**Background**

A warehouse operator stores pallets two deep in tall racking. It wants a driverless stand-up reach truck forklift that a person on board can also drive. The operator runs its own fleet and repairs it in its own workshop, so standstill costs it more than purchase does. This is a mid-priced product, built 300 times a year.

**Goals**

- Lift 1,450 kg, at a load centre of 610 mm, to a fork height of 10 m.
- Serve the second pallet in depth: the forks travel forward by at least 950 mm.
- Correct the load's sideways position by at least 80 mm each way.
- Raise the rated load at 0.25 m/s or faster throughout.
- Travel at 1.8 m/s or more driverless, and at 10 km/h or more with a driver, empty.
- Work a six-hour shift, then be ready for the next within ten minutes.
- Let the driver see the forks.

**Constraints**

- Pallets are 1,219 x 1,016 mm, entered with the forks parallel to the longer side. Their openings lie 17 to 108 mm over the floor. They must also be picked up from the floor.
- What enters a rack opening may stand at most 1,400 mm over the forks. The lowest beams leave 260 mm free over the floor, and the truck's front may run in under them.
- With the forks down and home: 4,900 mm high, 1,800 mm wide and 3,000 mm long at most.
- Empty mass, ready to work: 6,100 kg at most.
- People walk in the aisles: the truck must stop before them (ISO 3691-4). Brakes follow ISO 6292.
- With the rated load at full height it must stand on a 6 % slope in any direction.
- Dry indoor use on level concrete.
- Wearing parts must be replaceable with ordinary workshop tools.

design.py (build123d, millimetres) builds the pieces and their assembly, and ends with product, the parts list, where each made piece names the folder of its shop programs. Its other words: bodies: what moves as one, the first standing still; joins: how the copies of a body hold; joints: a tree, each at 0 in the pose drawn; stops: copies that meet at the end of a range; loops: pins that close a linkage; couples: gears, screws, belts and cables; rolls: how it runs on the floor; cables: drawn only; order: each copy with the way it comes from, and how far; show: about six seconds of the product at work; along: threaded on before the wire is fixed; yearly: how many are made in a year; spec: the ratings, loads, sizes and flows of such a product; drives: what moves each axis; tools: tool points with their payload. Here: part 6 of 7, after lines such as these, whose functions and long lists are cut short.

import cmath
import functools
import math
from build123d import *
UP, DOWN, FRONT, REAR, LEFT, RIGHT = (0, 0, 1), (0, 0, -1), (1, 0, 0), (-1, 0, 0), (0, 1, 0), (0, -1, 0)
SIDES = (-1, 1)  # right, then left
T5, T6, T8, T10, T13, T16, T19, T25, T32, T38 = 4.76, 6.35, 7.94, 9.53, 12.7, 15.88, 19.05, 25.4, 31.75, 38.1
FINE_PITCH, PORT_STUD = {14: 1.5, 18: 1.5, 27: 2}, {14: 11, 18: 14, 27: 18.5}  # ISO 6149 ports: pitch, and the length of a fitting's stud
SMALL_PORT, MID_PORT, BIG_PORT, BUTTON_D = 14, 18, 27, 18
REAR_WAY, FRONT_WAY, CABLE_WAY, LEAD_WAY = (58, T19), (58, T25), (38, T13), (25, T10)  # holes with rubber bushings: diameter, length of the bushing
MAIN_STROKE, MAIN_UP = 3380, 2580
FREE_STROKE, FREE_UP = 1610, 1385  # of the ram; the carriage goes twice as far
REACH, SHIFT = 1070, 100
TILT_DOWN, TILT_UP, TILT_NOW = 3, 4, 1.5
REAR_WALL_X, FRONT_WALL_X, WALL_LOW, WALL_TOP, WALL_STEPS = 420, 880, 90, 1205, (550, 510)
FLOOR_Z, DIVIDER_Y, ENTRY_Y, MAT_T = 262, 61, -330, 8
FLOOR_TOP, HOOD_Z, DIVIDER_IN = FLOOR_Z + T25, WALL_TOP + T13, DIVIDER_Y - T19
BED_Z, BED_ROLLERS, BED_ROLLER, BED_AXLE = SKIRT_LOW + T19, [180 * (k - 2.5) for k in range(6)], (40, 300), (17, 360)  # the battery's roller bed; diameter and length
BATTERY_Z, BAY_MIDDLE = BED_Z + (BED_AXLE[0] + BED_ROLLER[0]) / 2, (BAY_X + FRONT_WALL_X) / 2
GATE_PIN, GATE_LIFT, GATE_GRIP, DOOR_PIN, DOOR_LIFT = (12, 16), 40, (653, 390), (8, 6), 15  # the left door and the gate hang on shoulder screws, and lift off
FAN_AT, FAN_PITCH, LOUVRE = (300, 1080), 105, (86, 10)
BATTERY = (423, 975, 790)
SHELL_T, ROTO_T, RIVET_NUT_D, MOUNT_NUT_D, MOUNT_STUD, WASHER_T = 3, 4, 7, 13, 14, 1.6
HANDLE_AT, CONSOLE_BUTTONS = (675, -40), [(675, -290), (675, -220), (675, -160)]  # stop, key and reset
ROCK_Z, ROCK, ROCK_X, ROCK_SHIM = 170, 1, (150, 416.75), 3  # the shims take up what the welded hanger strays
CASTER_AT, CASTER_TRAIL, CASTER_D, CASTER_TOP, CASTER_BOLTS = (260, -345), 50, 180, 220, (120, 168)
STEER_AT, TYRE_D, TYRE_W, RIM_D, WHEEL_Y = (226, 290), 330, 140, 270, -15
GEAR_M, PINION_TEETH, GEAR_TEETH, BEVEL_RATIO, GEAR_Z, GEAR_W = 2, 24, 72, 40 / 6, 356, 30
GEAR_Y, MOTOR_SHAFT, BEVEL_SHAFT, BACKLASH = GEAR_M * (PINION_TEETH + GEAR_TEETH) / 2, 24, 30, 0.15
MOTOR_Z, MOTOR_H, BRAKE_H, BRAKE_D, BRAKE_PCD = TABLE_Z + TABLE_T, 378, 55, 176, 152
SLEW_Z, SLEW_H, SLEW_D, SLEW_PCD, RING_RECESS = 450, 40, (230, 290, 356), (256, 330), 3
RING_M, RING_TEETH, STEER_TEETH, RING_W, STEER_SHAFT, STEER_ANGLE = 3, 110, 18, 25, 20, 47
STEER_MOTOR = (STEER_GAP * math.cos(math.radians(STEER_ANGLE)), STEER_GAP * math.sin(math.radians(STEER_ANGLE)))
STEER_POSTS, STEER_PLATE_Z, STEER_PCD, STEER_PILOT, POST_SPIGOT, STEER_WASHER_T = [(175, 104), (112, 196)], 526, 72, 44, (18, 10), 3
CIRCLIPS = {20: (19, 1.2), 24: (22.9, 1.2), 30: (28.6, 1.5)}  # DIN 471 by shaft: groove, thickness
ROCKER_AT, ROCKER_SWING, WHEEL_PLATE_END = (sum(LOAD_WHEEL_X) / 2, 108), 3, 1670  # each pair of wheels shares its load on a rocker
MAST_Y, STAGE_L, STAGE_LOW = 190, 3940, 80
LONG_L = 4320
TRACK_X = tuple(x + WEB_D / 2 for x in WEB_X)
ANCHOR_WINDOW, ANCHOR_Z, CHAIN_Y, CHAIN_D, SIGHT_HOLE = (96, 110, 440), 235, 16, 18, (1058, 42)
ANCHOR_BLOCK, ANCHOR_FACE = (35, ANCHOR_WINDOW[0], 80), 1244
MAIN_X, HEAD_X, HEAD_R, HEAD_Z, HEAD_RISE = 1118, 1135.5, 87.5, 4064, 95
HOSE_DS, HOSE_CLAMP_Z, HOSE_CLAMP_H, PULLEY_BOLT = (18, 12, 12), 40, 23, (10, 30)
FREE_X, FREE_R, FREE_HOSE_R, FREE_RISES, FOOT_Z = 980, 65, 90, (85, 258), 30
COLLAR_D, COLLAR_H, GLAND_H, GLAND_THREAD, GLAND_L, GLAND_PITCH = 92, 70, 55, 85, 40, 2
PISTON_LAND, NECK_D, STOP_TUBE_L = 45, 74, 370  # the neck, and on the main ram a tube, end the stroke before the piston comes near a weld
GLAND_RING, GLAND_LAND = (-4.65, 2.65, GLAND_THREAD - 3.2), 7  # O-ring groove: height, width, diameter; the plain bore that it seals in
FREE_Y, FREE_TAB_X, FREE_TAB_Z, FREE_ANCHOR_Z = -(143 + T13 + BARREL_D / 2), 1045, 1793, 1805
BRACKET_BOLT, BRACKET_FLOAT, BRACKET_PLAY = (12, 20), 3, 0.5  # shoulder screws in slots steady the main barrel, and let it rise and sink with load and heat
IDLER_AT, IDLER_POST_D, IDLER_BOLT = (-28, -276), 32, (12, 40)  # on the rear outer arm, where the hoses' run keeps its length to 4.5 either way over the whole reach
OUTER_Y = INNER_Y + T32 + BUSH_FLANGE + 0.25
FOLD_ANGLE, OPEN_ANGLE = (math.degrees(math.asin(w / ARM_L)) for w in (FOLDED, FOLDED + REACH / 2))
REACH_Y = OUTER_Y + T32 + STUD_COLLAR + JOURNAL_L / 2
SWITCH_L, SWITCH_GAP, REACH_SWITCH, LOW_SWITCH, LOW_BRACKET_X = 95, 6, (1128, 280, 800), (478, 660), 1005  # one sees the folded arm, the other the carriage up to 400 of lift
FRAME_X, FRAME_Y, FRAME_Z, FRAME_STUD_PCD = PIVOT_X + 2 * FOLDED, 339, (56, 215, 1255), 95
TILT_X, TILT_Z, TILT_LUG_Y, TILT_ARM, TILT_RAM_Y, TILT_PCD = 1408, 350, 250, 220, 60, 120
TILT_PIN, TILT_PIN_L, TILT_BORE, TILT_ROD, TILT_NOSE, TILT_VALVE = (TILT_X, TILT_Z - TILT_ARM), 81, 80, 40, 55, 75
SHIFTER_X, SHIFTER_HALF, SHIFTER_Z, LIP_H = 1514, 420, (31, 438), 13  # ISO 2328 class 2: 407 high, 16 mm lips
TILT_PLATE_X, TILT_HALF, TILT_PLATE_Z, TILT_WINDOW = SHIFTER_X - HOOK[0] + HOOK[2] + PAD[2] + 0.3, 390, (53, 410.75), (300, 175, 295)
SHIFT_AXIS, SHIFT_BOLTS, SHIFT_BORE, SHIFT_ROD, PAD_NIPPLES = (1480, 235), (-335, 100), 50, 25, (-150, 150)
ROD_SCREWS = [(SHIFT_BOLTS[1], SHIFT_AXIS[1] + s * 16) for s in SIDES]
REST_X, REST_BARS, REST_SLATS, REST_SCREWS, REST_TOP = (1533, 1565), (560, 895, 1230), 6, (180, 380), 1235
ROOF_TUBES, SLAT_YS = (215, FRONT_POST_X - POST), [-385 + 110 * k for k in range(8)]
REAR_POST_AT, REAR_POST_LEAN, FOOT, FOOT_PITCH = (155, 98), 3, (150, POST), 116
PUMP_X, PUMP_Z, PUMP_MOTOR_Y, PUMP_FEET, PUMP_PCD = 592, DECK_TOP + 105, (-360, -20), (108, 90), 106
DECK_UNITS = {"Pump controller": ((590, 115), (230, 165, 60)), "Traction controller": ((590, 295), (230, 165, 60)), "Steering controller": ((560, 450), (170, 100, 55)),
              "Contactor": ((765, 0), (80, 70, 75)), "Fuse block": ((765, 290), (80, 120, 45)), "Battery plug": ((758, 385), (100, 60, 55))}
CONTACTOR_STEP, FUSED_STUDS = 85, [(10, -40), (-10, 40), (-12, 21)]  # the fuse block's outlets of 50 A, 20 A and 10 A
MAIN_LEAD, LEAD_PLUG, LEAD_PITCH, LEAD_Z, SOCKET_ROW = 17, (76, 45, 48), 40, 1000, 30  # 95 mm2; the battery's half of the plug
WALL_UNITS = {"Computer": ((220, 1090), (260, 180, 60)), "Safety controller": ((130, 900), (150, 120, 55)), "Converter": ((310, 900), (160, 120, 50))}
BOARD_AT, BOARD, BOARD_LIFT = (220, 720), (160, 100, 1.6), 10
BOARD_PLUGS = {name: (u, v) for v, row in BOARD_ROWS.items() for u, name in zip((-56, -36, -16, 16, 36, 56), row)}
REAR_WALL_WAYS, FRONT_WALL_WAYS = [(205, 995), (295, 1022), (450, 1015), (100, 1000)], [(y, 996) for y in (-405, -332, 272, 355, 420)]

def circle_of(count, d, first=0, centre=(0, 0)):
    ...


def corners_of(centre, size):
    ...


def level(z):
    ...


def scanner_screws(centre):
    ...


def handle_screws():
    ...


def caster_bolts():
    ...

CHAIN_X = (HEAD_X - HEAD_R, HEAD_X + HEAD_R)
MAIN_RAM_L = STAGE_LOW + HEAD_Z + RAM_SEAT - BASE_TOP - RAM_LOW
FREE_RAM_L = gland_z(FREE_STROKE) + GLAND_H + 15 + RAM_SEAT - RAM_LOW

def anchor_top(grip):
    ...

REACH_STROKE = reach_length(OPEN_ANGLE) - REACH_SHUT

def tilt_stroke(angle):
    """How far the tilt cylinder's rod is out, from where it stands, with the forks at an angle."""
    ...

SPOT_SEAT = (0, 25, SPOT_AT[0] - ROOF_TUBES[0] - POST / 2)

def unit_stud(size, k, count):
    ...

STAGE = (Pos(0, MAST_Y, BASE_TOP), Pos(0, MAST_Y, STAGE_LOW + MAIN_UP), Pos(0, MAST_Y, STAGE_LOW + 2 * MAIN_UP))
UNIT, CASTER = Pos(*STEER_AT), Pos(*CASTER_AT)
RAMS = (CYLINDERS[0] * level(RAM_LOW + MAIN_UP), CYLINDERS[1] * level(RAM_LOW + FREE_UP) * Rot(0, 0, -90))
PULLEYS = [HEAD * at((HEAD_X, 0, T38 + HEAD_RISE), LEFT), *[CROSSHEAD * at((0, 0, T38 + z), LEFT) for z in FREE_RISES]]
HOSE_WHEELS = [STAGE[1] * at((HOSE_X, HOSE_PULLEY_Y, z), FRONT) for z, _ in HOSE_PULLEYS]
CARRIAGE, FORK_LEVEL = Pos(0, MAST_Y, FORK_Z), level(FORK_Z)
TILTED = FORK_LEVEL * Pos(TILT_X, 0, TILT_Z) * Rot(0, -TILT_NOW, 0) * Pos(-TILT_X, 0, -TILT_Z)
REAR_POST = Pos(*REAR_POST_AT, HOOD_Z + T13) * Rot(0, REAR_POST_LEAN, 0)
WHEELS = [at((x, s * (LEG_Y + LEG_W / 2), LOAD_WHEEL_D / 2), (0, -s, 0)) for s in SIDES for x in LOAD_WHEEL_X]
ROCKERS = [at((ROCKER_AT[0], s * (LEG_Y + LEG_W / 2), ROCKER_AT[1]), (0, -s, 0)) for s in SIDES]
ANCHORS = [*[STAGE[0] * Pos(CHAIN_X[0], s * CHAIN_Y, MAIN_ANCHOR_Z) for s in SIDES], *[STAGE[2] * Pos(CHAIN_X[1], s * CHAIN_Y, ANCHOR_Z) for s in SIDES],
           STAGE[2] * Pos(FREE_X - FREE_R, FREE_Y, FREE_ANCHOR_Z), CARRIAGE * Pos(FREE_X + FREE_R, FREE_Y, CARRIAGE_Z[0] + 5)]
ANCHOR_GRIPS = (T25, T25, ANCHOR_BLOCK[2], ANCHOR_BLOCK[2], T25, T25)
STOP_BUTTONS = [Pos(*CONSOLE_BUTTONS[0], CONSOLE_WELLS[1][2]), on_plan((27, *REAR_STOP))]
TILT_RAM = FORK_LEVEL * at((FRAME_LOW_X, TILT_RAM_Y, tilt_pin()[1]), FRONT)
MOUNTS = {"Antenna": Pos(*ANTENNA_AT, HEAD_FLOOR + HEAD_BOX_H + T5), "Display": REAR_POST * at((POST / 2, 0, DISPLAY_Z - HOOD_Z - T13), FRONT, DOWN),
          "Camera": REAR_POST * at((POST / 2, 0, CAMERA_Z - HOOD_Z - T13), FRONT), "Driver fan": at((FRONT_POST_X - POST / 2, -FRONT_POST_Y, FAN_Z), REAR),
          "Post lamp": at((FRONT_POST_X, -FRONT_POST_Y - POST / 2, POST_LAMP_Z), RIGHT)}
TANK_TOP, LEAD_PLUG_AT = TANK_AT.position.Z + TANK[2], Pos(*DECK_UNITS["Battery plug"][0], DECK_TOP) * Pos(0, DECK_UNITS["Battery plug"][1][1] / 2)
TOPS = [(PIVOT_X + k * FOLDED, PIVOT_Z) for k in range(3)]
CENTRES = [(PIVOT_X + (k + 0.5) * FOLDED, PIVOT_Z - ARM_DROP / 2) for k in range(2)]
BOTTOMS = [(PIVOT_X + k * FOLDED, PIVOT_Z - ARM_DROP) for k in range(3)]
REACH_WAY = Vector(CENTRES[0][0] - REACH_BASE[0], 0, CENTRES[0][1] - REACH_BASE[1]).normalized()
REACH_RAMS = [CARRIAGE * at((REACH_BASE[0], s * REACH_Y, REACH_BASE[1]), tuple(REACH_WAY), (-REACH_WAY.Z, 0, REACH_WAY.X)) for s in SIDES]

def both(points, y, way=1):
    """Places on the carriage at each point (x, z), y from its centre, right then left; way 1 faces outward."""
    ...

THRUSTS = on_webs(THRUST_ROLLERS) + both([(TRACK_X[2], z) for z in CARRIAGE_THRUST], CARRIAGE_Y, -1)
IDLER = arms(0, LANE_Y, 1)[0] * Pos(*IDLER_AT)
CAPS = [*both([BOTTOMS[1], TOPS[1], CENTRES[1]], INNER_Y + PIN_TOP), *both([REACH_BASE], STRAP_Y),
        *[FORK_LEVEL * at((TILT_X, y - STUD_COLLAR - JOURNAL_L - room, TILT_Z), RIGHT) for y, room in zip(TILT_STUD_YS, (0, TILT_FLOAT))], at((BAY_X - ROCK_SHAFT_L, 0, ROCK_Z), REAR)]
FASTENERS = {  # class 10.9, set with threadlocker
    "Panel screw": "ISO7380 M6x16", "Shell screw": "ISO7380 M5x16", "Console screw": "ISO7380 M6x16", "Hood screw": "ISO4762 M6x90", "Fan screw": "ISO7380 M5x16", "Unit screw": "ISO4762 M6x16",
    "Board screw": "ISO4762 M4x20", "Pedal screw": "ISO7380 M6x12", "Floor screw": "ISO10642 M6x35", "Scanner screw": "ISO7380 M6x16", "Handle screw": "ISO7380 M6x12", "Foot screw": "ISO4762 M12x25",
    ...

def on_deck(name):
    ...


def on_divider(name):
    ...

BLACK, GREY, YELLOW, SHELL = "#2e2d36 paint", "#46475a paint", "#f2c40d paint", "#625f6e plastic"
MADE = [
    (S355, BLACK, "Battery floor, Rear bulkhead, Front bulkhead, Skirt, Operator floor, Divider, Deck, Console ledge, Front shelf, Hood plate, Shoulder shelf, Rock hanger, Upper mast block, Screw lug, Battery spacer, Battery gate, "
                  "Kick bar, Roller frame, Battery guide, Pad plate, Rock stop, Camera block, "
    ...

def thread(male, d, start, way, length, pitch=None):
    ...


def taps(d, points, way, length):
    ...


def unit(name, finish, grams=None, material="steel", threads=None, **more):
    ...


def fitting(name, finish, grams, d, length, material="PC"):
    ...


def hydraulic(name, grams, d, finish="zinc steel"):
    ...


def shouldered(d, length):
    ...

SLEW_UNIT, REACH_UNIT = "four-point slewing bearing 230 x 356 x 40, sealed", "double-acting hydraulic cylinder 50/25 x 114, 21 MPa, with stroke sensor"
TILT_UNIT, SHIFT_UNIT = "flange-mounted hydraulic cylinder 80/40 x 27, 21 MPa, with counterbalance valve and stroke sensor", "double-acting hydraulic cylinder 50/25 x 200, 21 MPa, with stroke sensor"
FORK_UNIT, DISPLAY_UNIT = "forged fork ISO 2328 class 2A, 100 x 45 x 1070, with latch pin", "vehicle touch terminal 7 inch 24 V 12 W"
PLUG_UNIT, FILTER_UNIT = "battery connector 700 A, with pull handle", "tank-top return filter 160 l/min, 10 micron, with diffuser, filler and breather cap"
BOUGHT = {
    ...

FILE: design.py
    **{name: unit(f"cable bushing {d} x {length:.0f}", "black rubber", None, "rubber NBR") for name, (d, length) in (("Rear way bushing", REAR_WAY), ("Front way bushing", FRONT_WAY), ("Cable bushing", CABLE_WAY), ("Lead bushing", LEAD_WAY))},
    **{name: unit(f"leaf chain anchor bolt M16 x {anchor_top(grip) - 18}", "blackened steel", threads=[thread(True, 16, (0, 0, anchor_top(grip) - 40), DOWN, anchor_top(grip) - 18)])
       for name, grip in (("Chain anchor", T25), ("Long chain anchor", ANCHOR_BLOCK[2]))},
    "Bracket bolt": shouldered(*BRACKET_BOLT), "Pulley bolt": shouldered(*PULLEY_BOLT), "Idler bolt": shouldered(*IDLER_BOLT), "Gate screw": shouldered(*GATE_PIN), "Door pin": shouldered(*DOOR_PIN),
    "Reach barrel": unit(REACH_UNIT, BLACK), "Reach rod": unit(REACH_UNIT, "chrome"), "Tilt barrel": unit(TILT_UNIT, BLACK), "Tilt rod": unit(TILT_UNIT, "chrome"),
    "Shift barrel": unit(SHIFT_UNIT, BLACK, threads=taps(16, [(TILT_PLATE_X + T25, SHIFT_BOLTS[0], SHIFT_AXIS[1])], FRONT, 20)), "Shift rod": unit(SHIFT_UNIT, "chrome", threads=taps(12, [(SHIFTER_X, *q) for q in ROD_SCREWS], REAR, 20)),
    "Lift valve": hydraulic("2/2 proportional poppet cartridge valve M27 x 2, normally closed both ways, 120 l/min, coil 24 V 20 W, with hand release", 700, BIG_PORT, "black plastic"),
    "Direction valve": hydraulic("4/3 proportional cartridge valve M18 x 1.5, closed centre, 15 l/min, coils 24 V 20 W", 450, MID_PORT, "black plastic"),
    "Reach tee": hydraulic("run tee M14 x 1.5 with O-ring", 50, SMALL_PORT), "Valve module": unit("valve driver and sensor module 24 V, CAN, with camera port, IP67", "black plastic", 250, "PBT-GF30"),
    "Fork": unit(FORK_UNIT, BLACK), "Fork latch": unit(FORK_UNIT, "zinc steel"),
    "Pallet": unit("block pallet 48 x 40 inch", "#4c7fbd paint", 30000, "pine", prop=True), "Load": unit("film-wrapped pallet load", "#24232d plastic", 400000, "card", prop=True),
    **{f"{name} circlip": unit(f"circlip DIN 471 {d} x {CIRCLIPS[d][1]}", "blackened steel", None, "spring steel", flexible=True) for name, d in (("Gear", BEVEL_SHAFT), ("Motor", MOTOR_SHAFT), ("Steer", STEER_SHAFT))},
    "Rivet nut": unit("rivet nut M5, knurled, flush", "zinc steel", threads=taps(5, [(0, 0)], DOWN, 13)), "Mount nut": unit("rivet nut M10, knurled, flush", "zinc steel", threads=taps(10, [(0, 0)], DOWN, 17)),
    "Grommet": unit("cable grommet 14 x 6", "black rubber", None, "rubber"),
    "Post plug": unit("square tube plug 60 x 60", "black plastic", None, "LDPE"), "Board spacer": unit("spacer 8 x 4.3 x 10", "white plastic", None, "PA6"),
    "Battery": unit("lead-acid traction battery 36 V 1,000 Ah, 18 cells in a steel tray", "#3a3f45 paint", 1150000), "Battery plug": unit(PLUG_UNIT, "grey plastic", 800, "PC"), "Lead plug": unit(PLUG_UNIT, "grey plastic", 600, "PC"),
    "Fuse block": unit("fuse block with one inlet and fuses of 630 A, 50 A, 20 A and 10 A", "black plastic", 500, "PBT-GF30"), "Contactor": unit("contactor 36 V 700 A with mirror contact, coil 24 V 15 W", "black plastic", 1300, "PBT-GF30"),
    "Traction controller": unit("AC motor controller 36 V 550 A with key input and pre-charge, CAN", "aluminium", 4200, "aluminium"), "Pump controller": unit("AC motor controller 36 V 650 A with key input, pre-charge and valve drivers, CAN", "aluminium", 4200, "aluminium"),
    "Steering controller": unit("steering controller 36 V 70 A with key input and pre-charge, CAN", "aluminium", 900, "aluminium"), "Computer": unit("fanless vehicle computer 24 V 60 W with inertial sensor, CAN", "black anodised aluminium", 3200, "aluminium"),
    "Safety controller": unit("two-channel safety controller PL e with speed and position monitor, 24 V 10 W", "yellow plastic", 600, "PC"), "Converter": unit("DC converter 36 V to 24 V 480 W with enable input", "aluminium", 1300, "aluminium"),
    "Height encoder": unit("two-channel safety draw-wire encoder 12 m with wire-break detection, PL d, 24 V", "aluminium", 1200, "aluminium"),
    "Position switch": fitting("inductive safety switch M18 x 1.5, 8 mm, two channels, PL d, 24 V", "zinc steel", 90, BUTTON_D, SWITCH_L, "brass"), "Radio": unit("WLAN client 24 V 6 W", "grey plastic", 350, "PC"),
    "Pump motor": unit("AC pump motor 36 V 15 kW", BLACK, 68000, threads=taps(10, [(PUMP_X + s * PUMP_PCD / 2, PUMP_MOTOR_Y[0], PUMP_Z) for s in SIDES], LEFT, 24)),
    "Pump": unit("gear pump 33 cm3, SAE A, with check valve and relief valve set to 18 MPa", "cast iron", 6500), "Pressure sensor": hydraulic("two-channel safety pressure sensor 25 MPa, 24 V, M14 x 1.5", 70, SMALL_PORT),
    "Return filter": unit(FILTER_UNIT, "aluminium", 900, "aluminium"), "Filler cap": unit(FILTER_UNIT, "#e6d8c8 plastic", 120, "PA6"), "Tank fitting": unit("spin-weld tank fitting 1 1/4 inch with dip tube and strainer", "black plastic", None, "HDPE"),
    "Cooling fan": unit("fan 120 x 38, 24 V 6 W", "black plastic", 300, "PBT-GF30", taps(5, corners_of((0, 0), (FAN_PITCH, FAN_PITCH)), UP, 20)),
    "Bay fan": unit("fan 60 x 38, 24 V 12 W, 110 m3/h", "black plastic", 130, "PBT-GF30"), "Horn": unit("horn 24 V 20 W, 105 dB", "black plastic", 300, "PA6"), "Mast pane": unit("toughened glass 6 mm, drilled", "clear", None, "glass"),
    "Safety scanner": unit("safety laser scanner 275 degrees, 5.5 m, 24 V 7 W, M12", "#1b1b1d plastic", 1150, "PC", taps(6, scanner_screws((0, 0)), UP, 14)),
    "Pedal": unit("floor pedal switch 24 V, two channels", "black plastic", 700, "PA6"), "Tiller": unit("steering tiller with sensor 24 V", "black plastic", 1400, "PA6"),
    "Control handle": unit("multi-function control handle 24 V, CAN", "#3b3a44 plastic", 1100, "PA6", taps(6, [(x - HANDLE_AT[0], 0) for x, _ in handle_screws()], UP, 14)),
    "Banjo": hydraulic("banjo fitting M27 x 2 with O-rings", 400, BIG_PORT), "Button nut": unit("panel nut M18 x 1.5", "zinc steel", threads=[thread(False, BUTTON_D, (0, 0, 0), UP, 6, FINE_PITCH[BUTTON_D])]),
    "Stop button": fitting("emergency stop button, two channels, 24 V", "#7a1512 plastic", 70, BUTTON_D, 35), "Key switch": fitting("key switch, off, hand and driverless: one pole 36 V 10 A, and mode contacts 24 V", "chrome", 80, BUTTON_D, 35),
    "Reset button": fitting("reset push button 24 V", "#2456c4 plastic", 40, BUTTON_D, 35), "Post lamp": fitting("LED marker lamp 24 V 1 W", "#f4f0e6 plastic", 40, 10, MOUNT_STUD),
    "Status lamp": fitting("green LED status lamp 24 V 3 W", "#4be3a4 plastic", 120, BUTTON_D, 14), "Beacon": unit("amber LED warning bar 24 V 8 W", "#f0b21c plastic", 300, "PC"),
    "Navigation laser": unit("navigation laser scanner 360 degrees, 24 V 25 W", "#c9c6c0 plastic", 2400, "PC", taps(6, scanner_screws((0, 0)), UP, 14)), "Antenna": fitting("WLAN puck antenna", "black plastic", 60, 10, MOUNT_STUD),
    "Rear lidar": unit("3D obstacle lidar 24 V 8 W on its bracket", "#2a2226 plastic", 1100, "PC"), "Spot lamp": fitting("LED warning spot 24 V 10 W", "#3a2530 plastic", 500, 8, 14),
    "Display": fitting(DISPLAY_UNIT, "#1f2740 plastic", 1700, 10, MOUNT_STUD), "Display glass": unit(DISPLAY_UNIT, "#eef3ff plastic", 100, "glass"), "Camera": fitting("depth camera 24 V 5 W", "black plastic", 400, 10, MOUNT_STUD),
    "Driver fan": fitting("driver's fan 24 V 12 W with finger guard", "black plastic", 900, 10, MOUNT_STUD), "Pallet camera": unit("pallet depth camera 24 V 5 W", "black plastic", 300, "PC"),
}
PIECES = {**{name: {"folder": name.lower().replace(" ", "_"), "material": material, "finish": finish} for material, finish, names in MADE for name in names.split(", ")},
          **BOUGHT, **{name: {"bought": standard} for name, standard in FASTENERS.items()}}
PIECES["Gland"]["threads"] = [thread(True, GLAND_THREAD, (0, 0, -GLAND_LAND - 5), DOWN, GLAND_L - GLAND_LAND - 5, GLAND_PITCH)]
PIECES["Cylinder collar"]["threads"] = [thread(False, GLAND_THREAD, (0, 0, COLLAR_H - GLAND_LAND), DOWN, GLAND_L - GLAND_LAND - 3, GLAND_PITCH)]
PIECES["Roof slat"]["threads"] = taps(8, [SPOT_SEAT], RIGHT, 18)
PIECES["Caster arm"]["threads"] = taps(12, caster_bolts(), UP, T25)

BODIES, JOINS = {"frame": []}, []


def named(text):
    """Copies by name: "Pin" is Pin-1, and "Pin-2..4" counts through."""
    names = []
    for item in text.split(", "):
        name, _, span = item.partition("-")
        first, _, last = (span or "1").partition("..")
        names += [f"{name}-{k}" for k in range(int(first), int(last or first) + 1)]
    return names


def put(text, way=UP, travel=120, on=None, how=None, **joins):
    """A step of assembly. on: the bodies of its copies, if they move; joins: what each copy is welded, pressed or glued to."""
    names = named(text)
    for name, body in zip(names, on.split(", ") * len(names) if on else ()):
        BODIES.setdefault(body, []).append(name)
    for kind, others in joins.items():
        JOINS.extend([name, other, kind] for name in names for other in named(others))
    return {"put": names, **({"path": way} if isinstance(way, list) else {"from": list(way), "travel": travel}), **(how or {})}


def group(name, steps, way=UP, travel=300):
    """What is built aside and then fitted as one."""
    return [{"group": name, "steps": steps}, {"put": ["@" + name], **({"path": way} if isinstance(way, list) else {"from": list(way), "travel": travel})}]


def out(s):
    return (0, s, 0)


def tilted(way):
    return tuple(Vector(way).rotate(Axis.Y, -TILT_NOW))


PAIR = tuple(enumerate(SIDES, 1))  # number and side of a right and a left copy
HANDS = {-1: "right", 1: "left"}


def chassis_steps():
    return [
        put("Battery floor"), put("Roller frame", weld="Battery floor"), put("Rear bulkhead", REAR, weld="Battery floor, Roller frame"), put("Front bulkhead", FRONT, weld="Battery floor, Roller frame"),
        put("Battery guide-1..2", FRONT, weld="Rear bulkhead"), put("Battery guide-3..4", REAR, weld="Front bulkhead"), put("Upper mast block", FRONT, weld="Front bulkhead"), put("Rock stop-2", REAR, weld="Rear bulkhead"),
        put("Operator floor", REAR, weld="Rear bulkhead"), put("Rock hanger, Rock stop-1", DOWN, weld="Operator floor"), put("Skirt", REAR, 1000, weld="Rear bulkhead, Front bulkhead, Battery floor, Operator floor"),
        put("Kick bar", DOWN, weld="Skirt"), put("Battery spacer-1", LEFT, weld="Skirt"), put("Divider", UP, 950, weld="Operator floor, Rear bulkhead, Skirt"), put("Deck", UP, 300, weld="Rear bulkhead, Front bulkhead"),
        put("Console ledge", UP, 200, weld="Rear bulkhead"), put("Front shelf", weld="Front bulkhead"), put("Screw lug-1..2", LEFT, weld="Rear bulkhead"), put("Screw lug-3..4", REAR, weld="Divider"),
        put("Hood plate", weld="Divider, Rear bulkhead"), put("Rear panel", UP, 800, weld="Skirt, Rear bulkhead"), put("Shoulder shelf", weld="Rear panel, Rear bulkhead"),
        put("Pad plate", LEFT, weld="Shoulder shelf, Rear bulkhead"), put(f"Battery roller-1..{len(BED_ROLLERS)}", UP, 60, rests="Battery floor"),
        put("Rear way bushing-1..4", REAR, 40, press="Rear bulkhead"), put("Front way bushing-1..5", FRONT, press="Front bulkhead"), put("Cable bushing-1..2", DOWN, press="Hood plate"),
        put("Lead bushing-1", DOWN, press="Operator floor"), put("Lead bushing-2", DOWN, 40, press="Front shelf"),
    ]


def undercarriage_steps():
    on, du = "undercarriage", "drive unit"
    motor = [put("Traction motor, Traction rotor", on=du + ", traction rotor"), put("Motor pinion", DOWN, on="traction rotor"), put("Motor circlip", DOWN, on="traction rotor", snap="Traction rotor")]
    gearbox = [put("Bevel case, Bevel output, Bevel input", on=du + ", drive wheel, bevel shaft"), put("Gear case", on=du), put("Case dowel-1..2", on=du, press="Gear case"), put("Oil plug", FRONT, on=du),
               put("Drive gear", on="bevel shaft"), put("Gear circlip", on="bevel shaft", snap="Bevel input"),
               put("Turntable", on=du), put("Gearbox bolt-1..4", DOWN, 88, du), put("Case bolt-1..2", DOWN, 75, du),
               *group("wheel", [put("Drive rim", on="drive wheel"), put("Drive tyre", RIGHT, 160, "drive wheel", press="Drive rim")], RIGHT), put("Wheel bolt-1..5", RIGHT, 160, "drive wheel")]
    ring = [put("Slewing outer ring, Slewing inner ring", on=f"{on}, {du}"), put("Slewing dowel-1..2", DOWN, on=on, press="Slewing outer ring")]
    steering = [put("Steer plate", on=on), put("Steer motor, Steer output", on=on + ", steer pinion"), put("Steer motor screw-1..4", DOWN, on=on),
                put("Steer pinion", DOWN, on="steer pinion"), put("Steer circlip", DOWN, on="steer pinion", snap="Steer output")]
    return [
        put("Caster arm", on=on), put("Riser", LEFT, on=on, weld="Caster arm"), put("Drive plate", on=on, weld="Riser"), put("Rock lug-1..2", DOWN, on=on, weld="Caster arm"),
        put("Bush-11", REAR, on=on, press="Rock lug-1"), put("Bush-12", FRONT, on=on, press="Rock lug-2"),
        put("Caster plate, Caster yoke, Caster brake, Caster wheels", DOWN, on=on + ", caster yoke, caster yoke, caster wheels"), put("Caster bolt-1..4", DOWN, 38, on),
        *group("slewing ring", ring), put("Slewing screw-1..6", on=on), *group("gearbox", gearbox, DOWN, 900),
        put("Ring gear", UP, 450, du), put("Ring screw-1..6", on=du), *group("motor", motor, UP, 200), put("Motor screw-1..4", UP, 40, du),
        put("Brake", on=du), put("Brake screw-1..3", on=du), put("Motor encoder", on=du), put("Encoder screw-1..2", on=du),
        put("Steer post-1..2", on=on), *group("steering", steering), put("Steer washer-1..2", on=on), put("Steer post screw-1..2", UP, 150, on), put("Steer washer-3..4", DOWN, on=on), put("Lock nut-1..2", DOWN, on=on),
    ]


def switch_steps(k, body):
    return [put(f"Position switch-{k}", REAR, on=body), put(f"Button nut-{5 + 2 * k}", FRONT, on=body), put(f"Button nut-{6 + 2 * k}", REAR, on=body)]


def base_steps():
    steps = [put("Base plate"), put("Cross beam", weld="Base plate"), put("Lower mast block", FRONT, weld="Cross beam"), put("Right post", RIGHT, weld="Base plate, Cross beam"), put("Left post", LEFT, weld="Base plate, Cross beam"),
             put("Post lug-1", LEFT, weld="Right post"), put("Post lug-2", RIGHT, weld="Left post"), put("Right cross tube", RIGHT, weld="Right post"), put("Left cross tube", LEFT, weld="Left post")]
    for k, s in PAIR:
        a, b, tube = 3 * k - 2, 2 * k - 1, HANDS[s].title() + " cross tube"
        steps += [put(f"Leg plate-{a}", out(s), weld=tube), *[put(f"Leg plate-{n + 1}", out(s), weld=f"Leg plate-{n}") for n in (a, a + 1)],
                  put(f"Wheel plate-{b}", out(-s), weld=f"Leg plate-{a}"), put(f"Wheel plate-{b + 1}", out(s), weld=f"Leg plate-{a + 2}"),
                  put(f"Toe cheek-{b}", out(-s), weld=f"Wheel plate-{b}"), put(f"Toe cheek-{b + 1}", out(s), weld=f"Wheel plate-{b + 1}"),
                  put(f"Toe nose-{k}", FRONT, weld=f"Toe cheek-{b}..{b + 1}"), put(f"Toe top-{k}", weld=f"Toe cheek-{b}..{b + 1}, Toe nose-{k}"), put(f"Scanner guard-{k}", out(s), weld=f"Leg plate-{a + 2}")]
    steps += [put("Tank shelf", weld="Right post"), put("Brace block", LEFT, weld="Left post"), put("Brace", LEFT, weld="Brace block, Leg plate-5"), put("Cable bushing-3", RIGHT, press="Left post"),
              put("Switch bracket", FRONT, weld="Left post"), *switch_steps(1, None),
              put("Safety scanner-2", RIGHT), put("Safety scanner-3", LEFT), put("Scanner screw-1..4", DOWN)]
    for k, s in PAIR:
        steps += [put(f"Rocker plate-{2 * k - 1}..{2 * k}", DOWN, on=HANDS[s] + " rocker"), put(f"Rocker pin-{k}", out(s), 180), put(f"Axle washer-{5 + k}", out(-s)), put(f"Axle screw-{5 + k}", out(-s))]
    for k, s in enumerate((-1, -1, 1, 1), 1):
        body, rocker, a, b = f"load wheel {k}", HANDS[s] + " rocker", 2 * k - 1, 2 * k
        wheel = [put(f"Load hub-{k}", on=body), put(f"Load tyre-{k}", out(s), on=body, press=f"Load hub-{k}"), put(f"Bearing outer ring-{a}, Bearing inner ring-{a}", out(s), on=f"{body}, {rocker}"),
                 put(f"Bearing sleeve-{k}", out(-s), on=rocker), put(f"Bearing outer ring-{b}, Bearing inner ring-{b}", out(-s), on=f"{body}, {rocker}")]
        JOINS.extend([f"Bearing outer ring-{n}", f"Load hub-{k}", "press"] for n in (a, b))
        steps += [*group(body, wheel, DOWN, 150), put(f"Wheel spacer-{a}..{b}", DOWN, on=rocker), put(f"Wheel axle-{k}", out(s), 170, rocker), put(f"Axle washer-{k}", out(-s), on=rocker), put(f"Axle screw-{k}", out(-s), on=rocker)]
    return steps


def roller_steps(first, way, body):
    """A pair of column rollers and the pair of thrust rollers next to them."""
    steps = []
    for k, s in PAIR:
        n = first + k - 1
        steps.append(put(f"Column roller-{n}", out(s * way), 40, body, press=f"Roller stud-{n}"))
        if n <= len(THRUSTS):
            steps += [put(f"Thrust roller-{n}", out(s * way), 40, body), put(f"Thrust screw-{2 * n - 1}..{2 * n}", out(s * way), 45, body)]
    return steps


def beam_steps(stage, bars, studs, body):
    """Two beams: each web takes its flanges (name, first number, way) and roller studs (first number, way)."""
    steps = []
    for k, s in PAIR:
        web = f"Stage {stage} web-{k}"
        beam = [put(web, on=body), *[put(f"{name}-{n + k - 1}", out(s * way), on=body, weld=web) for name, n, way in bars], *[put(f"Roller stud-{n + k - 1}", out(s * way), on=body, weld=web) for n, way in studs]]
        steps.append(group(f"stage {stage} {HANDS[s]} beam", beam, out(s)))
    return steps


def anchor_steps(n, body):
    bolt = f"Long chain anchor-{n - 2}" if n in (3, 4) else f"Chain anchor-{n - 2 * (n > 4)}"
    return [*group(f"anchor {n}", [put(bolt, on=body), put(f"Anchor nut-{2 * n - 1}", DOWN, on=body)], UP, max(ANCHOR_GRIPS[n - 1] + 26, 70)), put(f"Anchor nut-{2 * n}", DOWN, 40, body)]


def cylinder_steps(k, name, body, ram_body):
    """The gland goes on from the piston's end, so that its seals pass no hole."""
    barrel, length = name + " barrel", (MAIN_RAM_L, FREE_RAM_L)[k - 1] + 300
    gland = [put(f"Gland-{k}", on=body), *[put(f"{seal}-{k}", way, on=body) for seal, way in (("Guide ring", DOWN), ("Rod seal", UP), ("Wiper", UP), ("Gland ring", DOWN))]]
    rod = [put(name + " ram", on=ram_body), *group(f"gland {k}", gland, DOWN, length), *[put("Stop tube", DOWN, STOP_TUBE_L + 50, ram_body, rests="Piston-1") for _ in range(k == 1)],
           *[put(f"{piece}-{k}", DOWN, on=ram_body) for piece in ("Piston stud", "Piston", "Piston seal")]]
    return [put(barrel, on=body), put(f"Cylinder base-{k}", DOWN, on=body, weld=barrel), put(f"Cylinder collar-{k}", on=body, weld=barrel), put(name + " anchor bracket", REAR, on=body, weld=barrel),
            *[put("Barrel tab", LEFT, on=body, weld="Free anchor bracket") for _ in range(k == 2)], *group(f"ram {k}", rod, UP, length), put(f"Breather-{k}", (REAR, RIGHT)[k - 1], on=body)]


def pulley_steps(k, wheel, body, carrier, cheek):
    steps = [put(wheel, FRONT, 250, body)]
    if k < 3:  # the chains' pulleys run on bearings
        JOINS.append([f"Sheave outer ring-{k}", wheel + "-1", "press"])
        spacers = [put(f"Sheave spacer-{2 * k - 2 + n}", out(s), on=carrier) for n, s in PAIR]
        steps = group(body, [*steps, put(f"Sheave outer ring-{k}, Sheave inner ring-{k}", LEFT, on=f"{body}, {carrier}"), *spacers], FRONT, 250)
    return [*steps, put(f"Pulley axle-{k}", RIGHT, on=carrier, press=cheek), put(f"Axle grub-{2 * k - 1}..{2 * k}", UP if k == 1 else FRONT, on=carrier)]

def mast_steps():
    two, three = "stage 2", "stage 3"
    right, left = beam_steps(1, [("Long flange", 1, 1), ("Middle flange", 1, 1)], [(1, 1)], None)
    steps = [*right, put("Stage 1 back", REAR, weld="Stage 1 web-1"), *left, put("Stage 1 front", FRONT, weld="Stage 1 web-1..2"), *roller_steps(1, 1, None),
             *group("main cylinder", [*cylinder_steps(1, "Main", None, two), *anchor_steps(1, None), *anchor_steps(2, None)], UP, LONG_L + 150), put("Bracket bolt-1..2", REAR)]
    JOINS.extend([a, b, "weld"] for a, b in (("Stage 1 back-1", "Stage 1 web-2"), ("Stage 2 front-1", "Long flange-6"), ("Stage 3 front-1", "Flange-4"), ("Stage 3 foot-1", "Flange-4")))
    right, left = beam_steps(2, [("Long flange", 3, 1), ("Long flange", 5, -1), ("Middle flange", 3, -1), ("Short flange", 1, 1)], [(3, -1), (5, 1), (9, 1)], two)
    second = [*right, put("Stage 2 front", LEFT, on=two, weld="Long flange-5"), *left, put("Stage 2 back, Stage 2 top", REAR, on=two, weld="Stage 2 web-1, Long flange-4"),
              *roller_steps(3, -1, two), *roller_steps(5, 1, two), *roller_steps(9, 1, two)]
    head = [put("Head base", on=two), put("Head cheek-1..2", on=two, weld="Head base"), put("Head tie", REAR, on=two, weld="Head cheek-1..2"), *pulley_steps(1, "Head pulley", "head pulley", two, "Head cheek-1"),
            put("Head shim-1", REAR, on=two), put("Head shim-2", FRONT, on=two)]
    steps += [*group(two, second, DOWN, MAIN_UP + LONG_L + 100), *group("pulley head", head),
              put("Head screw-1..2", REAR, 60, two), put("Head screw-3..4", FRONT, on=two), put("Ram pin-1", RIGHT, 200, two, press="Head base")]
    for k, body in enumerate(HOSE_BODIES, 1):
        steps += [put(body.capitalize(), REAR, on=body), put(f"Pulley bolt-{k}", REAR, on=two)]
    right, left = beam_steps(3, [("Flange", 1, 1), ("Flange", 3, -1), ("Flange", 5, 1), ("Short flange", 3, -1)], [(7, -1)], three)
    third = [*right, put("Stage 3 foot", LEFT, on=three, weld="Flange-3"), put("Stage 3 front", LEFT, on=three, weld="Flange-3, Stage 3 foot"), *left, put("Anchor block", FRONT, 60, three, weld="Stage 3 foot"),
             put("Stage 3 back", REAR, on=three, weld="Stage 3 web-1..2"), put("Lifting lug", REAR, on=three, weld="Stage 3 back"),
             put("Hose shelf", LEFT, 60, three, weld="Stage 3 back"), put("Cylinder foot", RIGHT, on=three, weld="Stage 3 back, Flange-1"), put("Carriage stop", LEFT, on=three, weld="Stage 3 back, Flange-2"),
             put("Hose clamp", REAR, on=three), put("Clamp screw-1..2", UP, 40, three), *roller_steps(7, -1, three), *anchor_steps(3, three), *anchor_steps(4, three)]
    free = [*cylinder_steps(2, "Free", three, "free ram"), put("Port fitting-2", RIGHT, on=three), *anchor_steps(5, three)]
    crosshead = [put("Crosshead base", on="free ram"), put("Crosshead cheek-1..2", on="free ram", weld="Crosshead base"),
                 *pulley_steps(2, "Chain pulley", "chain pulley", "free ram", "Crosshead cheek-1"), *pulley_steps(3, "Crosshead pulley", "crosshead pulley", "free ram", "Crosshead cheek-1")]
    return [*steps, *group(three, third, DOWN, 2 * MAIN_UP + STAGE_L + 100), *group("free-lift cylinder", free, [[0, 0, 25], [0, -200, 0]]), put("Tab screw-1..4", RIGHT, on=three),
            *group("carriage", carriage_steps(), UP, 1200), put("Stop screw", REAR, on="carriage"), *group("crosshead", crosshead, UP, 700), put("Ram pin-2", RIGHT, on="free ram", press="Crosshead base")]


HOSE_BODIES = ("lift hose pulley", "twin hose pulley", "cable pulley")


def capped(n, way, body):
    cap = f"Pin cap-{n}" if n <= len(CAPS) else f"Wide cap-{n - len(CAPS)}"
    return [put(cap, way, 40, body), put(f"Cap screw-{n}", way, 40, body)]


def carriage_steps():
    on, rear, front, frame = "carriage", "rear inner arms", "front inner arms", "fork frame"
    steps = [put("Carriage side-1", on=on), put("Carriage bar-1..4", LEFT, on=on, weld="Carriage side-1"), put("Carriage side-2", LEFT, on=on, weld="Carriage bar-1..4")]
    first = [put("Rear inner arm-1", on=rear), put("Arm tie-1", LEFT, on=rear, weld="Rear inner arm-1"), put("Rear inner arm-2", LEFT, on=rear, weld="Arm tie-1")]
    second = [put("Front inner arm-1", on=front), put("Arm tie-2..3", LEFT, on=front, weld="Front inner arm-1"), put("Front inner arm-2", LEFT, on=front, weld="Arm tie-2..3")]
    third = [put("Frame front", on=frame), put("Frame lug", REAR, on=frame, weld="Frame front"), put("Frame side-1", RIGHT, on=frame, weld="Frame front"), put("Frame bottom", LEFT, on=frame, weld="Frame side-1"),
             put("Frame rib-1..2", REAR, on=frame, weld="Frame bottom, Frame side-1"), put("Frame side-2", LEFT, on=frame, weld="Frame front, Frame bottom, Frame rib-1..2"), put("Cable bushing-5", RIGHT, on=frame, press="Frame side-1"),
             put("Short stud-3", RIGHT, on=frame, weld="Frame side-1"), put("Long stud", RIGHT, on=frame, weld="Frame lug"), put("Clamp bar-2", FRONT, on=frame, weld="Frame front, Frame side-1")]
    linked, driven = [], []
    for k, s in PAIR:
        plate, near, far = f"Carriage side-{k}", f"{HANDS[s]} rear outer arm", f"{HANDS[s]} front outer arm"
        steps += [put(f"Roller stud-{10 + k}, Roller stud-{12 + k}, Roller stud-{14 + k}", out(-s), on=on, weld=plate), put(f"Carriage flange-{k}, Track bar-{k}", out(s), on=on, weld=plate),
                  put(f"Reach lug-{k}", REAR, on=on, weld=f"Carriage flange-{k}"), put(f"Short stud-{k}", out(s), on=on, weld=f"Reach lug-{k}"), put(f"Pivot cheek-{k}", out(s), on=on, weld=f"Carriage flange-{k}")]
        first += [put(f"Centre pin-{k}, Scissor pin-{k}, Roller pin-{k}", out(-s), 150, rear, press=f"Rear inner arm-{k}"), put(f"Arm roller-{k}", out(-s), on=rear, press=f"Roller pin-{k}")]
        second += [put(f"Scissor pin-{2 + k}, Scissor pin-{4 + k}", out(-s), on=front, press=f"Front inner arm-{k}"), put(f"Bush-{6 + k}", out(s), on=front, press=f"Front inner arm-{k}")]
        third.append(put(f"Track bar-{2 + k}", out(-s), on=frame, weld=f"Frame side-{k}"))
        arm, strap = f"Rear outer arm-{k}", f"Centre strap-{k}"
        forked = [put(arm, on=near), put(f"Strap block-{k}", out(s), on=near, weld=arm), put(strap, out(s), on=near, weld=f"Strap block-{k}"), *[put("Idler post", RIGHT, on=near, weld=arm) for _ in range(s < 0)],
                  put(f"Pivot bush-{k}, Centre bush-{k}, Bush-{k}", out(-s), on=near, press=arm), put(f"Strap bush-{k}", out(s), on=near, press=strap), put(f"Eye spacer-{k}", REAR, on=rear),
                  put(f"Reach barrel-{k}, Reach rod-{k}", REAR, on=f"{HANDS[s]} reach barrel, {HANDS[s]} reach rod")]
        linked += [*group(near, forked, out(s), 160),
                   *group(far, [put(f"Front outer arm-{k}", on=far), put(f"Bush-{2 + k}, Bush-{4 + k}", out(-s), on=far, press=f"Front outer arm-{k}"),
                                put(f"Roller pin-{2 + k}", out(s), on=far, press=f"Front outer arm-{k}"), put(f"Arm roller-{2 + k}", out(s), on=far, press=f"Roller pin-{2 + k}")], out(s)),
                   *[step for n, body in ((0, front), (2, rear), (4, front), (6, on), (11, rear)) for step in capped(n + k, out(s), body)]]
        driven += [put(f"Frame stud-{k}", out(s), 160, frame), put(", ".join(f"Stud screw-{n}" for n in range(k, 13, 2)), out(s), on=frame)]
    linked += [*capped(14, LEFT, on), *[put(name, RIGHT, 160, on) for name in ("Drum post", "Hose drum", "Drum screw")], put("Hose idler", RIGHT, on="hose idler"), put("Idler bolt", RIGHT, on="right rear outer arm")]
    driven += [put("Hose drum-2", RIGHT, on=frame), put("Short drum screw", RIGHT, on=frame),
               *[put(name, way, 40, body) for n, way, body in ((1, FRONT, on), (2, REAR, frame)) for name in (f"Line clamp-{n}", f"Line clamp screw-{2 * n - 1}..{2 * n}")]]
    third += [*group("tilt frame", tilt_steps(), [[0, -38, 0], [200, 0, 0]]), *capped(9, RIGHT, frame), *capped(10, [[0, -40, 0], [-300, 0, 0]], frame),
              put("Tilt barrel, Tilt rod", REAR, 200, frame + ", tilt rod"), put("Tilt screw-1..4", REAR, on=frame), put("Tilt pin", [[0, -90, 0], [0, 0, -200]], on="tilt rod"),
              *[put(name, [[0, 30, 0], [0, 0, -200]], on="tilt rod") for name in ("Axle washer-5", "Axle screw-5")]]
    valves = [put("Valve block", on=on), put("Direction valve-1..3", REAR, 150, on), put("Reach tee-1..2", RIGHT, on=on), put("Valve module", on=on), put("Module screw-1..2", on=on)]
    return [*steps, put("Carriage yoke", on=on, weld="Carriage side-1..2, Carriage bar-4, Carriage flange-1..2, Pivot cheek-1..2"), put("Chain bracket", REAR, on=on, weld="Carriage flange-1"), put("Clamp bar-1", RIGHT, on=on, weld="Carriage flange-1"),
            *[put(f"Pivot stud-{k}", out(-s), 150, on, press=f"Carriage side-{k}, Pivot cheek-{k}") for k, s in PAIR], *switch_steps(2, on), *[step for n in (11, 13, 15) for step in roller_steps(n, -1, on)], *anchor_steps(6, on),
            *group("valves", valves, REAR), put("Valve block screw-1..2", REAR, 150, on), *group(rear, first, [[0, 0, -88], [28, 0, -28], [400, 0, 0]]), *group(front, second, FRONT), *linked,
            *group(frame, third, [[0, 0, -625], [300, 0, 0]]), *driven]


def tilt_steps():
    on, shifter, ahead, behind = "tilt frame", "shifter", tilted(FRONT), tilted(REAR)
    tilt = [put("Tilt plate", on=on), put("Tilt hanger-1..2, Push lug-1..2", behind, on=on, weld="Tilt plate"), *[put(f"Bush-{8 + k}", LEFT, on=on, press=f"Tilt hanger-{k}") for k in (1, 2)]]
    slide = [put("Shifter plate", on=shifter), put("Upper hook, Lower hook", behind, on=shifter, weld="Shifter plate"), put("Pad bar", LEFT, 800, shifter, weld="Shifter plate, Lower hook"),
             put("Slide pad-3", tilted(DOWN), on=shifter), put("Pad screw-7..9", [list(tilted((20, 0, 0))), list(tilted((0, 0, -60)))], on=shifter),
             put("Slide pad-1", tilted(DOWN), on=shifter), put("Pad screw-1..3", tilted(DOWN), on=shifter), put("Slide pad-2", behind, on=shifter), put("Pad screw-4..6", behind, on=shifter), put("Grease nipple-1..2", tilted(UP), on=shifter)]
    return [*tilt, put("Shift barrel, Shift rod", ahead, on=f"{on}, {shifter}"), put("Barrel bolt", behind, on=on), *group(shifter, slide, LEFT, 900), put("Rod screw-1..2", ahead, on=shifter)]


def fork_steps():
    shifter = "shifter"
    rest = [put("Backrest side-1", on=shifter), put("Backrest bar-1..3", LEFT, on=shifter, weld="Backrest side-1"), put("Backrest side-2", LEFT, on=shifter, weld="Backrest bar-1..3"),
            put(f"Backrest slat-1..{REST_SLATS}", tilted(FRONT), on=shifter, weld="Backrest bar-1..3")]
    return [put("Camera block", tilted(DOWN), on=shifter), put("Pallet camera", tilted(DOWN), on=shifter), put("Camera screw-1..2", tilted(DOWN), on=shifter),
            *[step for k, s in PAIR for step in (put(f"Fork-{k}", out(s), 250, shifter), put(f"Fork latch-{k}", tilted(UP), on=shifter))],
            *group("backrest", rest, tilted(UP), 400), *[put(f"Backrest bolt-{2 * k - 1}..{2 * k}", out(s), on=shifter) for k, s in PAIR]]


def guard_steps():
    tubes, lean = "Rear roof tube, Front roof tube", (1, 0, -math.tan(math.radians(REAR_POST_LEAN)))
    mounts = zip(MOUNTS, ("Head lid", "Rear post", "Rear post", "Front post-1", "Front post-1"), (UP, lean, lean, REAR, RIGHT))
    return [put("Roof rail"), put(tubes, weld="Roof rail"), put(f"Roof slat-1..{len(SLAT_YS)}", weld=tubes), put("Front post-1..2", DOWN, weld="Roof rail, Front roof tube"), put("Rear post", DOWN, weld="Rear roof tube"),
            *[put(f"Gusset-{k}", out(s), weld=f"Front post-{k}, Roof rail") for k, s in PAIR], *[put(f"Post foot-{k}", DOWN, weld=post) for k, post in enumerate(("Front post-1", "Front post-2", "Rear post"), 1)],
            put("Head bracket", weld="Rear roof tube, Roof rail"), put("Head box", weld="Head bracket"), put("Screw lug-5..6", weld="Head box"), *[put(f"Post plug-{k}", press=f"Front post-{k}") for k in (1, 2)],
            put("Lead bushing-3", [[0, 0, 20], [300, 0, 0]], press="Rear roof tube"), put("Cable bushing-4", UP, 300, press="Head bracket"), put("Radio", UP, 300), put("Unit screw-29..30", UP, 300),
            *[put(f"Pane lug-{3 * k - 2}..{3 * k}", out(-s), weld=f"Front post-{k}") for k, s in PAIR],
            *group("pane", [put("Mast pane"), put("Pane pad-7..12", FRONT), put("Pane pad-1..6", REAR), put("Pane sleeve-1..6", REAR)], REAR, 120), put("Pane washer-1..6", REAR), put("Pane screw-1..6", REAR),
            put("Laser stand"), put("Navigation laser"), put("Laser screw-1..2", DOWN), put("Beacon", RIGHT), put("Shell screw-9..10", RIGHT), put("Rivet nut-5..6", DOWN, crimp="Rear roof tube"), put("Rear lidar", DOWN), put("Shell screw-5..6", DOWN),
            *[step for k, s in PAIR for step in (put(f"Status lamp-{k}", out(s)), put(f"Button nut-{4 + k}", [[0, -30 * s, 0], [0, 0, 200]]))], put("Head lid"), put("Lid screw-1..2"), put("Spot lamp", DOWN), put("Grommet-1..2", lean),
            *[step for k, (name, wall, way) in enumerate(mounts, 1) for step in (put(f"Mount nut-{k}", way, crimp=wall), put(name + ", Display glass" * (name == "Display"), way))]]


def outfit_steps():
    rear_way = tuple(Plane(STOP_BUTTONS[1]).z_dir)
    console = [put("Console"), put("Control handle, Stop button-1, Key switch, Reset button"), put("Handle screw-1..2, Button nut-1..3", DOWN)]
    tank = [put("Tank", rests="Tank shelf"), put("Tank fitting", UP, 550, weld="Tank"), put("Rivet nut-7..8", crimp="Tank"), put("Return filter", UP, 550), put("Shell screw-7..8"), put("Filler cap")]
    return [
        put("Safety scanner-1", DOWN, 200), put("Floor screw-1..2"), put("Pedal-1..2"), put("Pedal screw-1..4"),
        put("Floor mat", glue="Operator floor"), put("Back pad", LEFT, glue="Pad plate"), put("Stop button-2", rear_way), put("Button nut-4", [[-50 * v for v in rear_way], [0, 150, 0], [0, 0, 400]]),
        put("Battery plug, Fuse block, Contactor-1..3, Traction controller, Pump controller, Steering controller", UP, 300), put("Unit screw-1..16", UP, 300),
        *group("manifold", [put("Manifold"), put("Lift valve-1..4"), put("Banjo-1..3", FRONT)], [[-50, 0, 0], [0, 0, 300]]), put("Manifold screw-1..2", UP, 300),
        *group("power pack", [put("Pump motor"), put("Pump", RIGHT), put("Pump screw-1..2", RIGHT, 150)]), put("Pump foot screw-1..4", UP, 300), put("Pressure sensor", [[-13, 0, 0], [0, 0, 14], [0, -330, 0]]),
        *group("tank", tank, UP, 700), put("Tank strap-1..2", how={"in_place": "opened"}, clamp="Tank, Tank shelf"),
        put("Battery", LEFT, 1100, rests=f"Battery roller-1..{len(BED_ROLLERS)}"), put("Lead plug", LEFT, 160), put("Gate screw-1..3, Door pin-1..3", LEFT),
        *group("gate", [put("Battery gate", rests="Gate screw-1..3"), put("Battery spacer-2", RIGHT, weld="Battery gate")], [[0, 0, GATE_LIFT], [0, 200, 0]]),
        *group("console", console), put("Washer-1..4", UP, 300), put("Console screw-1..4", UP, 300), put("Tiller"), put("Unit screw-31..32"), put("Hood spacer-1..2"), put("Hood", UP, 150), put("Washer-5..6"), put("Hood screw-1..2"),
        *group("shoulder", [put("Shoulder"), put("Rivet nut-1..2", DOWN, crimp="Shoulder")]), put("Shell screw-1..2", [[0, 0, -400], [0, 250, 0], [-500, 0, 0]]), *group("guard", guard_steps(), UP, 300), put("Foot screw-1..4", UP, 1500), put("Foot screw-5..6", [[0, 0, 40], [0, -150, 0], [-400, 0, 0]]),
        *group("tank cover", [put("Tank cover"), *group("bolster", [put("Bolster"), put("Rivet nut-3..4", RIGHT, crimp="Bolster")], LEFT), put("Shell screw-3..4", RIGHT)], UP, 1000), put("Battery door-1", RIGHT), put("Panel screw-1..5", RIGHT), put("Panel screw-6..7", FRONT),
        put("Plug door", [[0, 0, DOOR_LIFT], [0, 30, 0], [0, 0, 900]], rests="Door pin-1..3"), *group("motor door", [put("Motor door"), put("Cooling fan", RIGHT), put("Fan screw-1..4", LEFT)], (-1, 1, 0)), put("Panel screw-8..9", LEFT), put("Panel screw-10..11", REAR),
    ]


ORDER = [
    *chassis_steps(), *[put(units, LEFT, 600) for units in ("Computer, Safety controller, Converter, Horn, Board spacer-1..6", "Unit screw-17..24", "Stop board", "Board screw-1..6")],
    put("Bay fan", REAR), put("Bay fan screw-1..2", REAR),
    *group("undercarriage", undercarriage_steps(), DOWN, 950), put("Rock shim", DOWN), put("Rock shaft", FRONT, 330), *capped(11, REAR, None),
    *group("base frame", base_steps(), FRONT), put("Base bolt-1..2, Post bolt-1..2", FRONT), put("Height encoder-1..2"), put("Unit screw-25..28"),
    *group("mast", mast_steps(), [[0, 0, 22], [1200, 0, 0]]), put("Mast bolt-1..2, Lower mast bolt-1..2", REAR, 170), put("Port fitting-1", [[-100, 0, 0], [0, 150, 0], [0, 0, 1100]]), *fork_steps(), *outfit_steps(),
    put("Pallet", tilted(FRONT), 1200, "shifter"), put("Load", tilted(UP), 300, "shifter", rests="Pallet"),
]


def point(place, x=0, y=0, z=0):
    return list((place * Pos(x, y, z)).position)


def joint(name, kind, on, moves, place, axis, span=None, **more):
    return {"name": name, "type": kind, "on": on, "moves": moves, "at": point(place), "axis": list(axis), **({"range": list(span)} if span else {}), **more}


def pin(place, first, second, **more):
    return {"between": [first, second], "at": point(place), "axis": list(LEFT), **more}


def scissor(pins, y, k):
    return both([pins], y)[k - 1]


SWING = OPEN_ANGLE - FOLD_ANGLE
JOINTS = [
    joint("articulation", "hinge", "frame", "undercarriage", Pos(sum(ROCK_X) / 2, 0, ROCK_Z), FRONT, (-ROCK, ROCK), holds_by="load"),
    joint("steer", "hinge", "undercarriage", "drive unit", UNIT * level(SLEW_Z + SLEW_H / 2), UP, (-90, 90)),
    joint("steer pinion", "hinge", "undercarriage", "steer pinion", UNIT * Pos(*STEER_MOTOR, STEER_PLATE_Z + 30), UP),
    joint("drive", "hinge", "drive unit", "drive wheel", UNIT * Pos(0, 80, TYRE_D / 2), LEFT),
    joint("bevel shaft", "hinge", "drive unit", "bevel shaft", UNIT * Pos(0, GEAR_Y, 300), UP),
    joint("traction rotor", "hinge", "drive unit", "traction rotor", UNIT * level(MOTOR_Z + 170), UP),
    joint("caster swivel", "hinge", "undercarriage", "caster yoke", CASTER * level(CASTER_TOP - 25), UP),
    joint("caster wheels", "hinge", "caster yoke", "caster wheels", CASTER * Pos(-CASTER_TRAIL, 0, CASTER_D / 2), LEFT),
    *[joint(HANDS[s] + " rocker", "hinge", "frame", HANDS[s] + " rocker", place, LEFT, (-ROCKER_SWING, ROCKER_SWING), holds_by="load") for s, place in zip(SIDES, ROCKERS)],
    *[joint(f"load wheel {k}", "hinge", HANDS[s] + " rocker", f"load wheel {k}", place, LEFT) for k, (s, place) in enumerate(zip((-1, -1, 1, 1), WHEELS), 1)],
    joint("main lift", "slide", "frame", "stage 2", RAMS[0], UP, (-MAIN_UP, MAIN_STROKE - MAIN_UP)),
    joint("stage 3", "slide", "stage 2", "stage 3", STAGE[2] * Pos(TRACK_X[1], 0, 700), UP, (-MAIN_UP, MAIN_STROKE - MAIN_UP)),
    joint("head pulley", "hinge", "stage 2", "head pulley", PULLEYS[0], LEFT),
    *[joint(body, "hinge", "stage 2", body, place, FRONT) for body, place in zip(HOSE_BODIES, HOSE_WHEELS)],
    joint("free lift", "slide", "stage 3", "free ram", RAMS[1], UP, (-FREE_UP, FREE_STROKE - FREE_UP)),
    joint("carriage", "slide", "stage 3", "carriage", CARRIAGE * Pos(TRACK_X[2], 0, 600), UP, (-2 * FREE_UP, 2 * (FREE_STROKE - FREE_UP))),
    joint("chain pulley", "hinge", "free ram", "chain pulley", PULLEYS[1], LEFT), joint("crosshead pulley", "hinge", "free ram", "crosshead pulley", PULLEYS[2], LEFT),
    *[j for k, s in PAIR for j in (
        joint(f"{HANDS[s]} rear outer arm", "hinge", "carriage", f"{HANDS[s]} rear outer arm", scissor(TOPS[0], OUTER_Y + T32 / 2, k), RIGHT, (0, SWING)),
        joint(f"{HANDS[s]} reach barrel", "hinge", "carriage", f"{HANDS[s]} reach barrel", REACH_RAMS[k - 1], RIGHT, (0, 48)),
        joint("reach" if s < 0 else "left reach rod", "slide", f"{HANDS[s]} reach barrel", f"{HANDS[s]} reach rod", REACH_RAMS[k - 1] * level(150), REACH_WAY, (0, REACH_STROKE)))],
    joint("hose idler", "hinge", "right rear outer arm", "hose idler", IDLER, LEFT),
    joint("rear inner arms", "hinge", "right rear outer arm", "rear inner arms", scissor(CENTRES[0], OUTER_Y + T32 / 2, 1), LEFT, (0, 2 * SWING)),
    joint("front inner arms", "hinge", "right rear outer arm", "front inner arms", scissor(BOTTOMS[1], OUTER_Y + T32 / 2, 1), LEFT, (0, 2 * SWING)),
    *[joint(f"{HANDS[s]} front outer arm", "hinge", "rear inner arms", f"{HANDS[s]} front outer arm", scissor(TOPS[1], OUTER_Y + T32 / 2, k), RIGHT, (0, 2 * SWING)) for k, s in PAIR],
    joint("fork frame", "hinge", "front inner arms", "fork frame", scissor(TOPS[2], 0, 1), RIGHT, (0, SWING)),
    joint("tilt", "hinge", "fork frame", "tilt frame", FORK_LEVEL * Pos(TILT_X, 0, TILT_Z), RIGHT, (-TILT_DOWN - TILT_NOW, TILT_UP - TILT_NOW)),
    joint("tilt rod", "slide", "fork frame", "tilt rod", TILT_RAM, FRONT, (tilt_stroke(-TILT_DOWN), tilt_stroke(TILT_UP))),
    joint("side shift", "slide", "tilt frame", "shifter", TILTED * Pos(SHIFT_AXIS[0], 0, SHIFT_AXIS[1]), LEFT, (-SHIFT, SHIFT)),
]
LOOPS = [
    pin(scissor(BOTTOMS[0], 0, 1), "carriage", "rear inner arms", type="slot", along=list(UP)),
    pin(scissor(CENTRES[0], OUTER_Y + T32 / 2, 2), "left rear outer arm", "rear inner arms"), pin(scissor(BOTTOMS[1], OUTER_Y + T32 / 2, 2), "left rear outer arm", "front inner arms"),
    *[loop for k, s in PAIR for loop in (
        pin(scissor(CENTRES[1], OUTER_Y + T32 / 2, k), f"{HANDS[s]} front outer arm", "front inner arms"), pin(scissor(CENTRES[0], REACH_Y, k), f"{HANDS[s]} reach rod", "rear inner arms"),
        pin(scissor(BOTTOMS[2], FRAME_Y - 15, k), "fork frame", f"{HANDS[s]} front outer arm", type="slot", along=list(UP)))],
    pin(TILTED * Pos(TILT_PIN[0], TILT_RAM_Y, TILT_PIN[1]), "tilt frame", "tilt rod", type="slot", along=list(tilted(UP))),
]
COUPLES = [
    {"follows": "steer pinion", "drive": "steer", "ratio": -RING_TEETH / STEER_TEETH, "between": ["Steer pinion-1", "Ring gear-1"]},
    {"follows": "bevel shaft", "drive": "drive", "ratio": BEVEL_RATIO, "between": ["Bevel input-1", "Bevel output-1"], "unit": True},
    {"follows": "traction rotor", "drive": "bevel shaft", "ratio": -GEAR_TEETH / PINION_TEETH, "between": ["Motor pinion-1", "Drive gear-1"]},
    {"follows": "stage 3", "drive": "main lift", "ratio": 1, "cable": True},  # the two main chains
    {"follows": "carriage", "drive": "free lift", "ratio": 2, "cable": True},  # the free-lift chain
]


# ---------------------------------------------------------------- chains, hoses and cables
def line(d, *legs, finish="black rubber"):
    """A run over corners (x, y, z), in legs (body, corner, ...). A corner bends at three diameters, or at the radius given as its fourth number."""
    stops = [(body, Vector(*tuple(c)[:3]), c[3] if len(tuple(c)) > 3 else 3 * d + 0.5) for body, *corners in legs for c in corners]
    ways = [(b[1] - a[1]).normalized() for a, b in zip(stops, stops[1:])]
    through = [(*stops[0][:2], ways[0])]
    for (body, corner, r), a, b in zip(stops[1:], ways, ways[1:]):
        half = math.radians(a.get_angle(b)) / 2
        middle = [(body, corner + (b - a).normalized() * r * (1 / math.cos(half) - 1), (a + b).normalized())] if half > 0.5 else []
        for stop in ((body, corner - a * r * math.tan(half), a), *middle, (body, corner + b * r * math.tan(half), b)):
            through += [stop] * ((stop[1] - through[-1][1]).length > 1)
    through.append((*stops[-1][:2], ways[-1]))
    return {"d": d, "finish": finish, "through": [[body, [round(v, 2) for v in p], [round(v, 4) for v in way]] for body, p, way in through]}


def wire(d, *corners, **more):
    return line(d, ("frame", *corners), **more)


def on(place, *corners):
    return [(*point(place, *c[:3]), *c[3:]) for c in corners]


def over(centre, start, end, radius):
    """The corners of a half turn over a pulley, between two points (x, y) of its runs."""
    return [(*q, centre.position.Z + radius, radius) for q in (start, end)]


def lug(name, k, d=MAIN_LEAD, shift=0):
    """Where a cable lies on a terminal stud of a unit on the deck."""
    size = DECK_UNITS[name][1]
    x, y, z = point(on_deck(name), *unit_stud(size, k, 5 if "controller" in name else 2))
    return x, y + shift * CONTACTOR_STEP, z + d / 2


def signal_plug(name, x=0, z=0):
    size = DECK_UNITS[name][1]
    return point(on_deck(name), x, 0.3 * size[1], size[2] + z)


def socket(name, k, out=24):
    """A socket of a unit on the divider, and the corner in front of it."""
    x, y, z = point(on_divider(name), *unit_stud(WALL_UNITS[name][1], k, 4 if name == "Converter" else 8))
    return [(x, y, z), (x, y + out, z)]


def terminal(name):
    """A terminal block of the stop board, and the corner off the board's edge."""
    u, v = BOARD_PLUGS[name]
    return [(BOARD_AT[0] - u, DIVIDER_Y + 17, BOARD_AT[1] + v * k) for k in (1.1, 2.1)]


def up_the_divider(name, y, top):
    start, corner = terminal(name)
    return [start, corner, (400, y, corner[2]), (400, y, top)]


def down_the_duct(corners, k, z=FLOOR_Z - 9):
    return [*corners, (32, 72 + 6 * k, corners[-1][2] - 70), (32, 72 + 6 * k, z)]


def up_the_post(corners, k, top):
    (x, y), (dx, dy), leaning = REAR_POST_AT, circle_of(8, 11)[k], min(point(REAR_POST, z=top - HOOD_Z - T13)[0], ROOF_TUBES[0])
    return [*corners, (x + dx, corners[-1][1], WALL_TOP - 14), (x + dx, y + dy, WALL_TOP - 14), (leaning + dx, y + dy, top)]


def across_the_deck(corners, z, y):
    """Between the controllers to the duct behind the front bulkhead, along it and out through the way at y."""
    return [*corners, (385, REAR_WALL_WAYS[0][0], z), (700, REAR_WALL_WAYS[0][0], z), (740, 217, z), (866, 217, z), (866, y, 974), (916, y, 974)]


def under_the_console(corners, z):
    return [*corners, (457, corners[-1][1], z), (457, 10, z), (HANDLE_AT[0], 5, z)]


def chains():
    """Leaf chains, two BL634 of 95 kN that carry 13 each and one BL644 of 127 kN that carries 21, drawn as round cords."""
    main = [line(CHAIN_D, ("frame", point(ANCHORS[k], z=anchor_top(T25))), ("stage 2", *over(PULLEYS[0], *[(x, MAST_Y + s * CHAIN_Y) for x in CHAIN_X], HEAD_R)), ("stage 3", point(ANCHORS[2 + k], z=anchor_top(ANCHOR_BLOCK[2]))), finish="blackened steel") for k, s in enumerate(SIDES)]
    free = line(CHAIN_D, ("stage 3", point(ANCHORS[4], z=anchor_top(T25))), ("free ram", *over(PULLEYS[1], *[(FREE_X + s * FREE_R, MAST_Y + FREE_Y) for s in SIDES], FREE_R)), ("carriage", point(ANCHORS[5], z=anchor_top(T25))), finish="blackened steel")
    return [*main, free]


def battery_lead(s, post, **finish):
    """From the lead plug, turning down through the deck's notch, to a cell's post."""
    x, y, _ = point(LEAD_PLUG_AT, s * LEAD_PITCH / 2, LEAD_PLUG[1])
    top = BATTERY_Z + BATTERY[2]
    return wire(MAIN_LEAD, (x, y, LEAD_Z), (x, y + 54, LEAD_Z), (x - 74, y + 54, top + 10), (x - 74, 425, top + 10), (post, 360, top - 18 + MAIN_LEAD / 2), **finish)
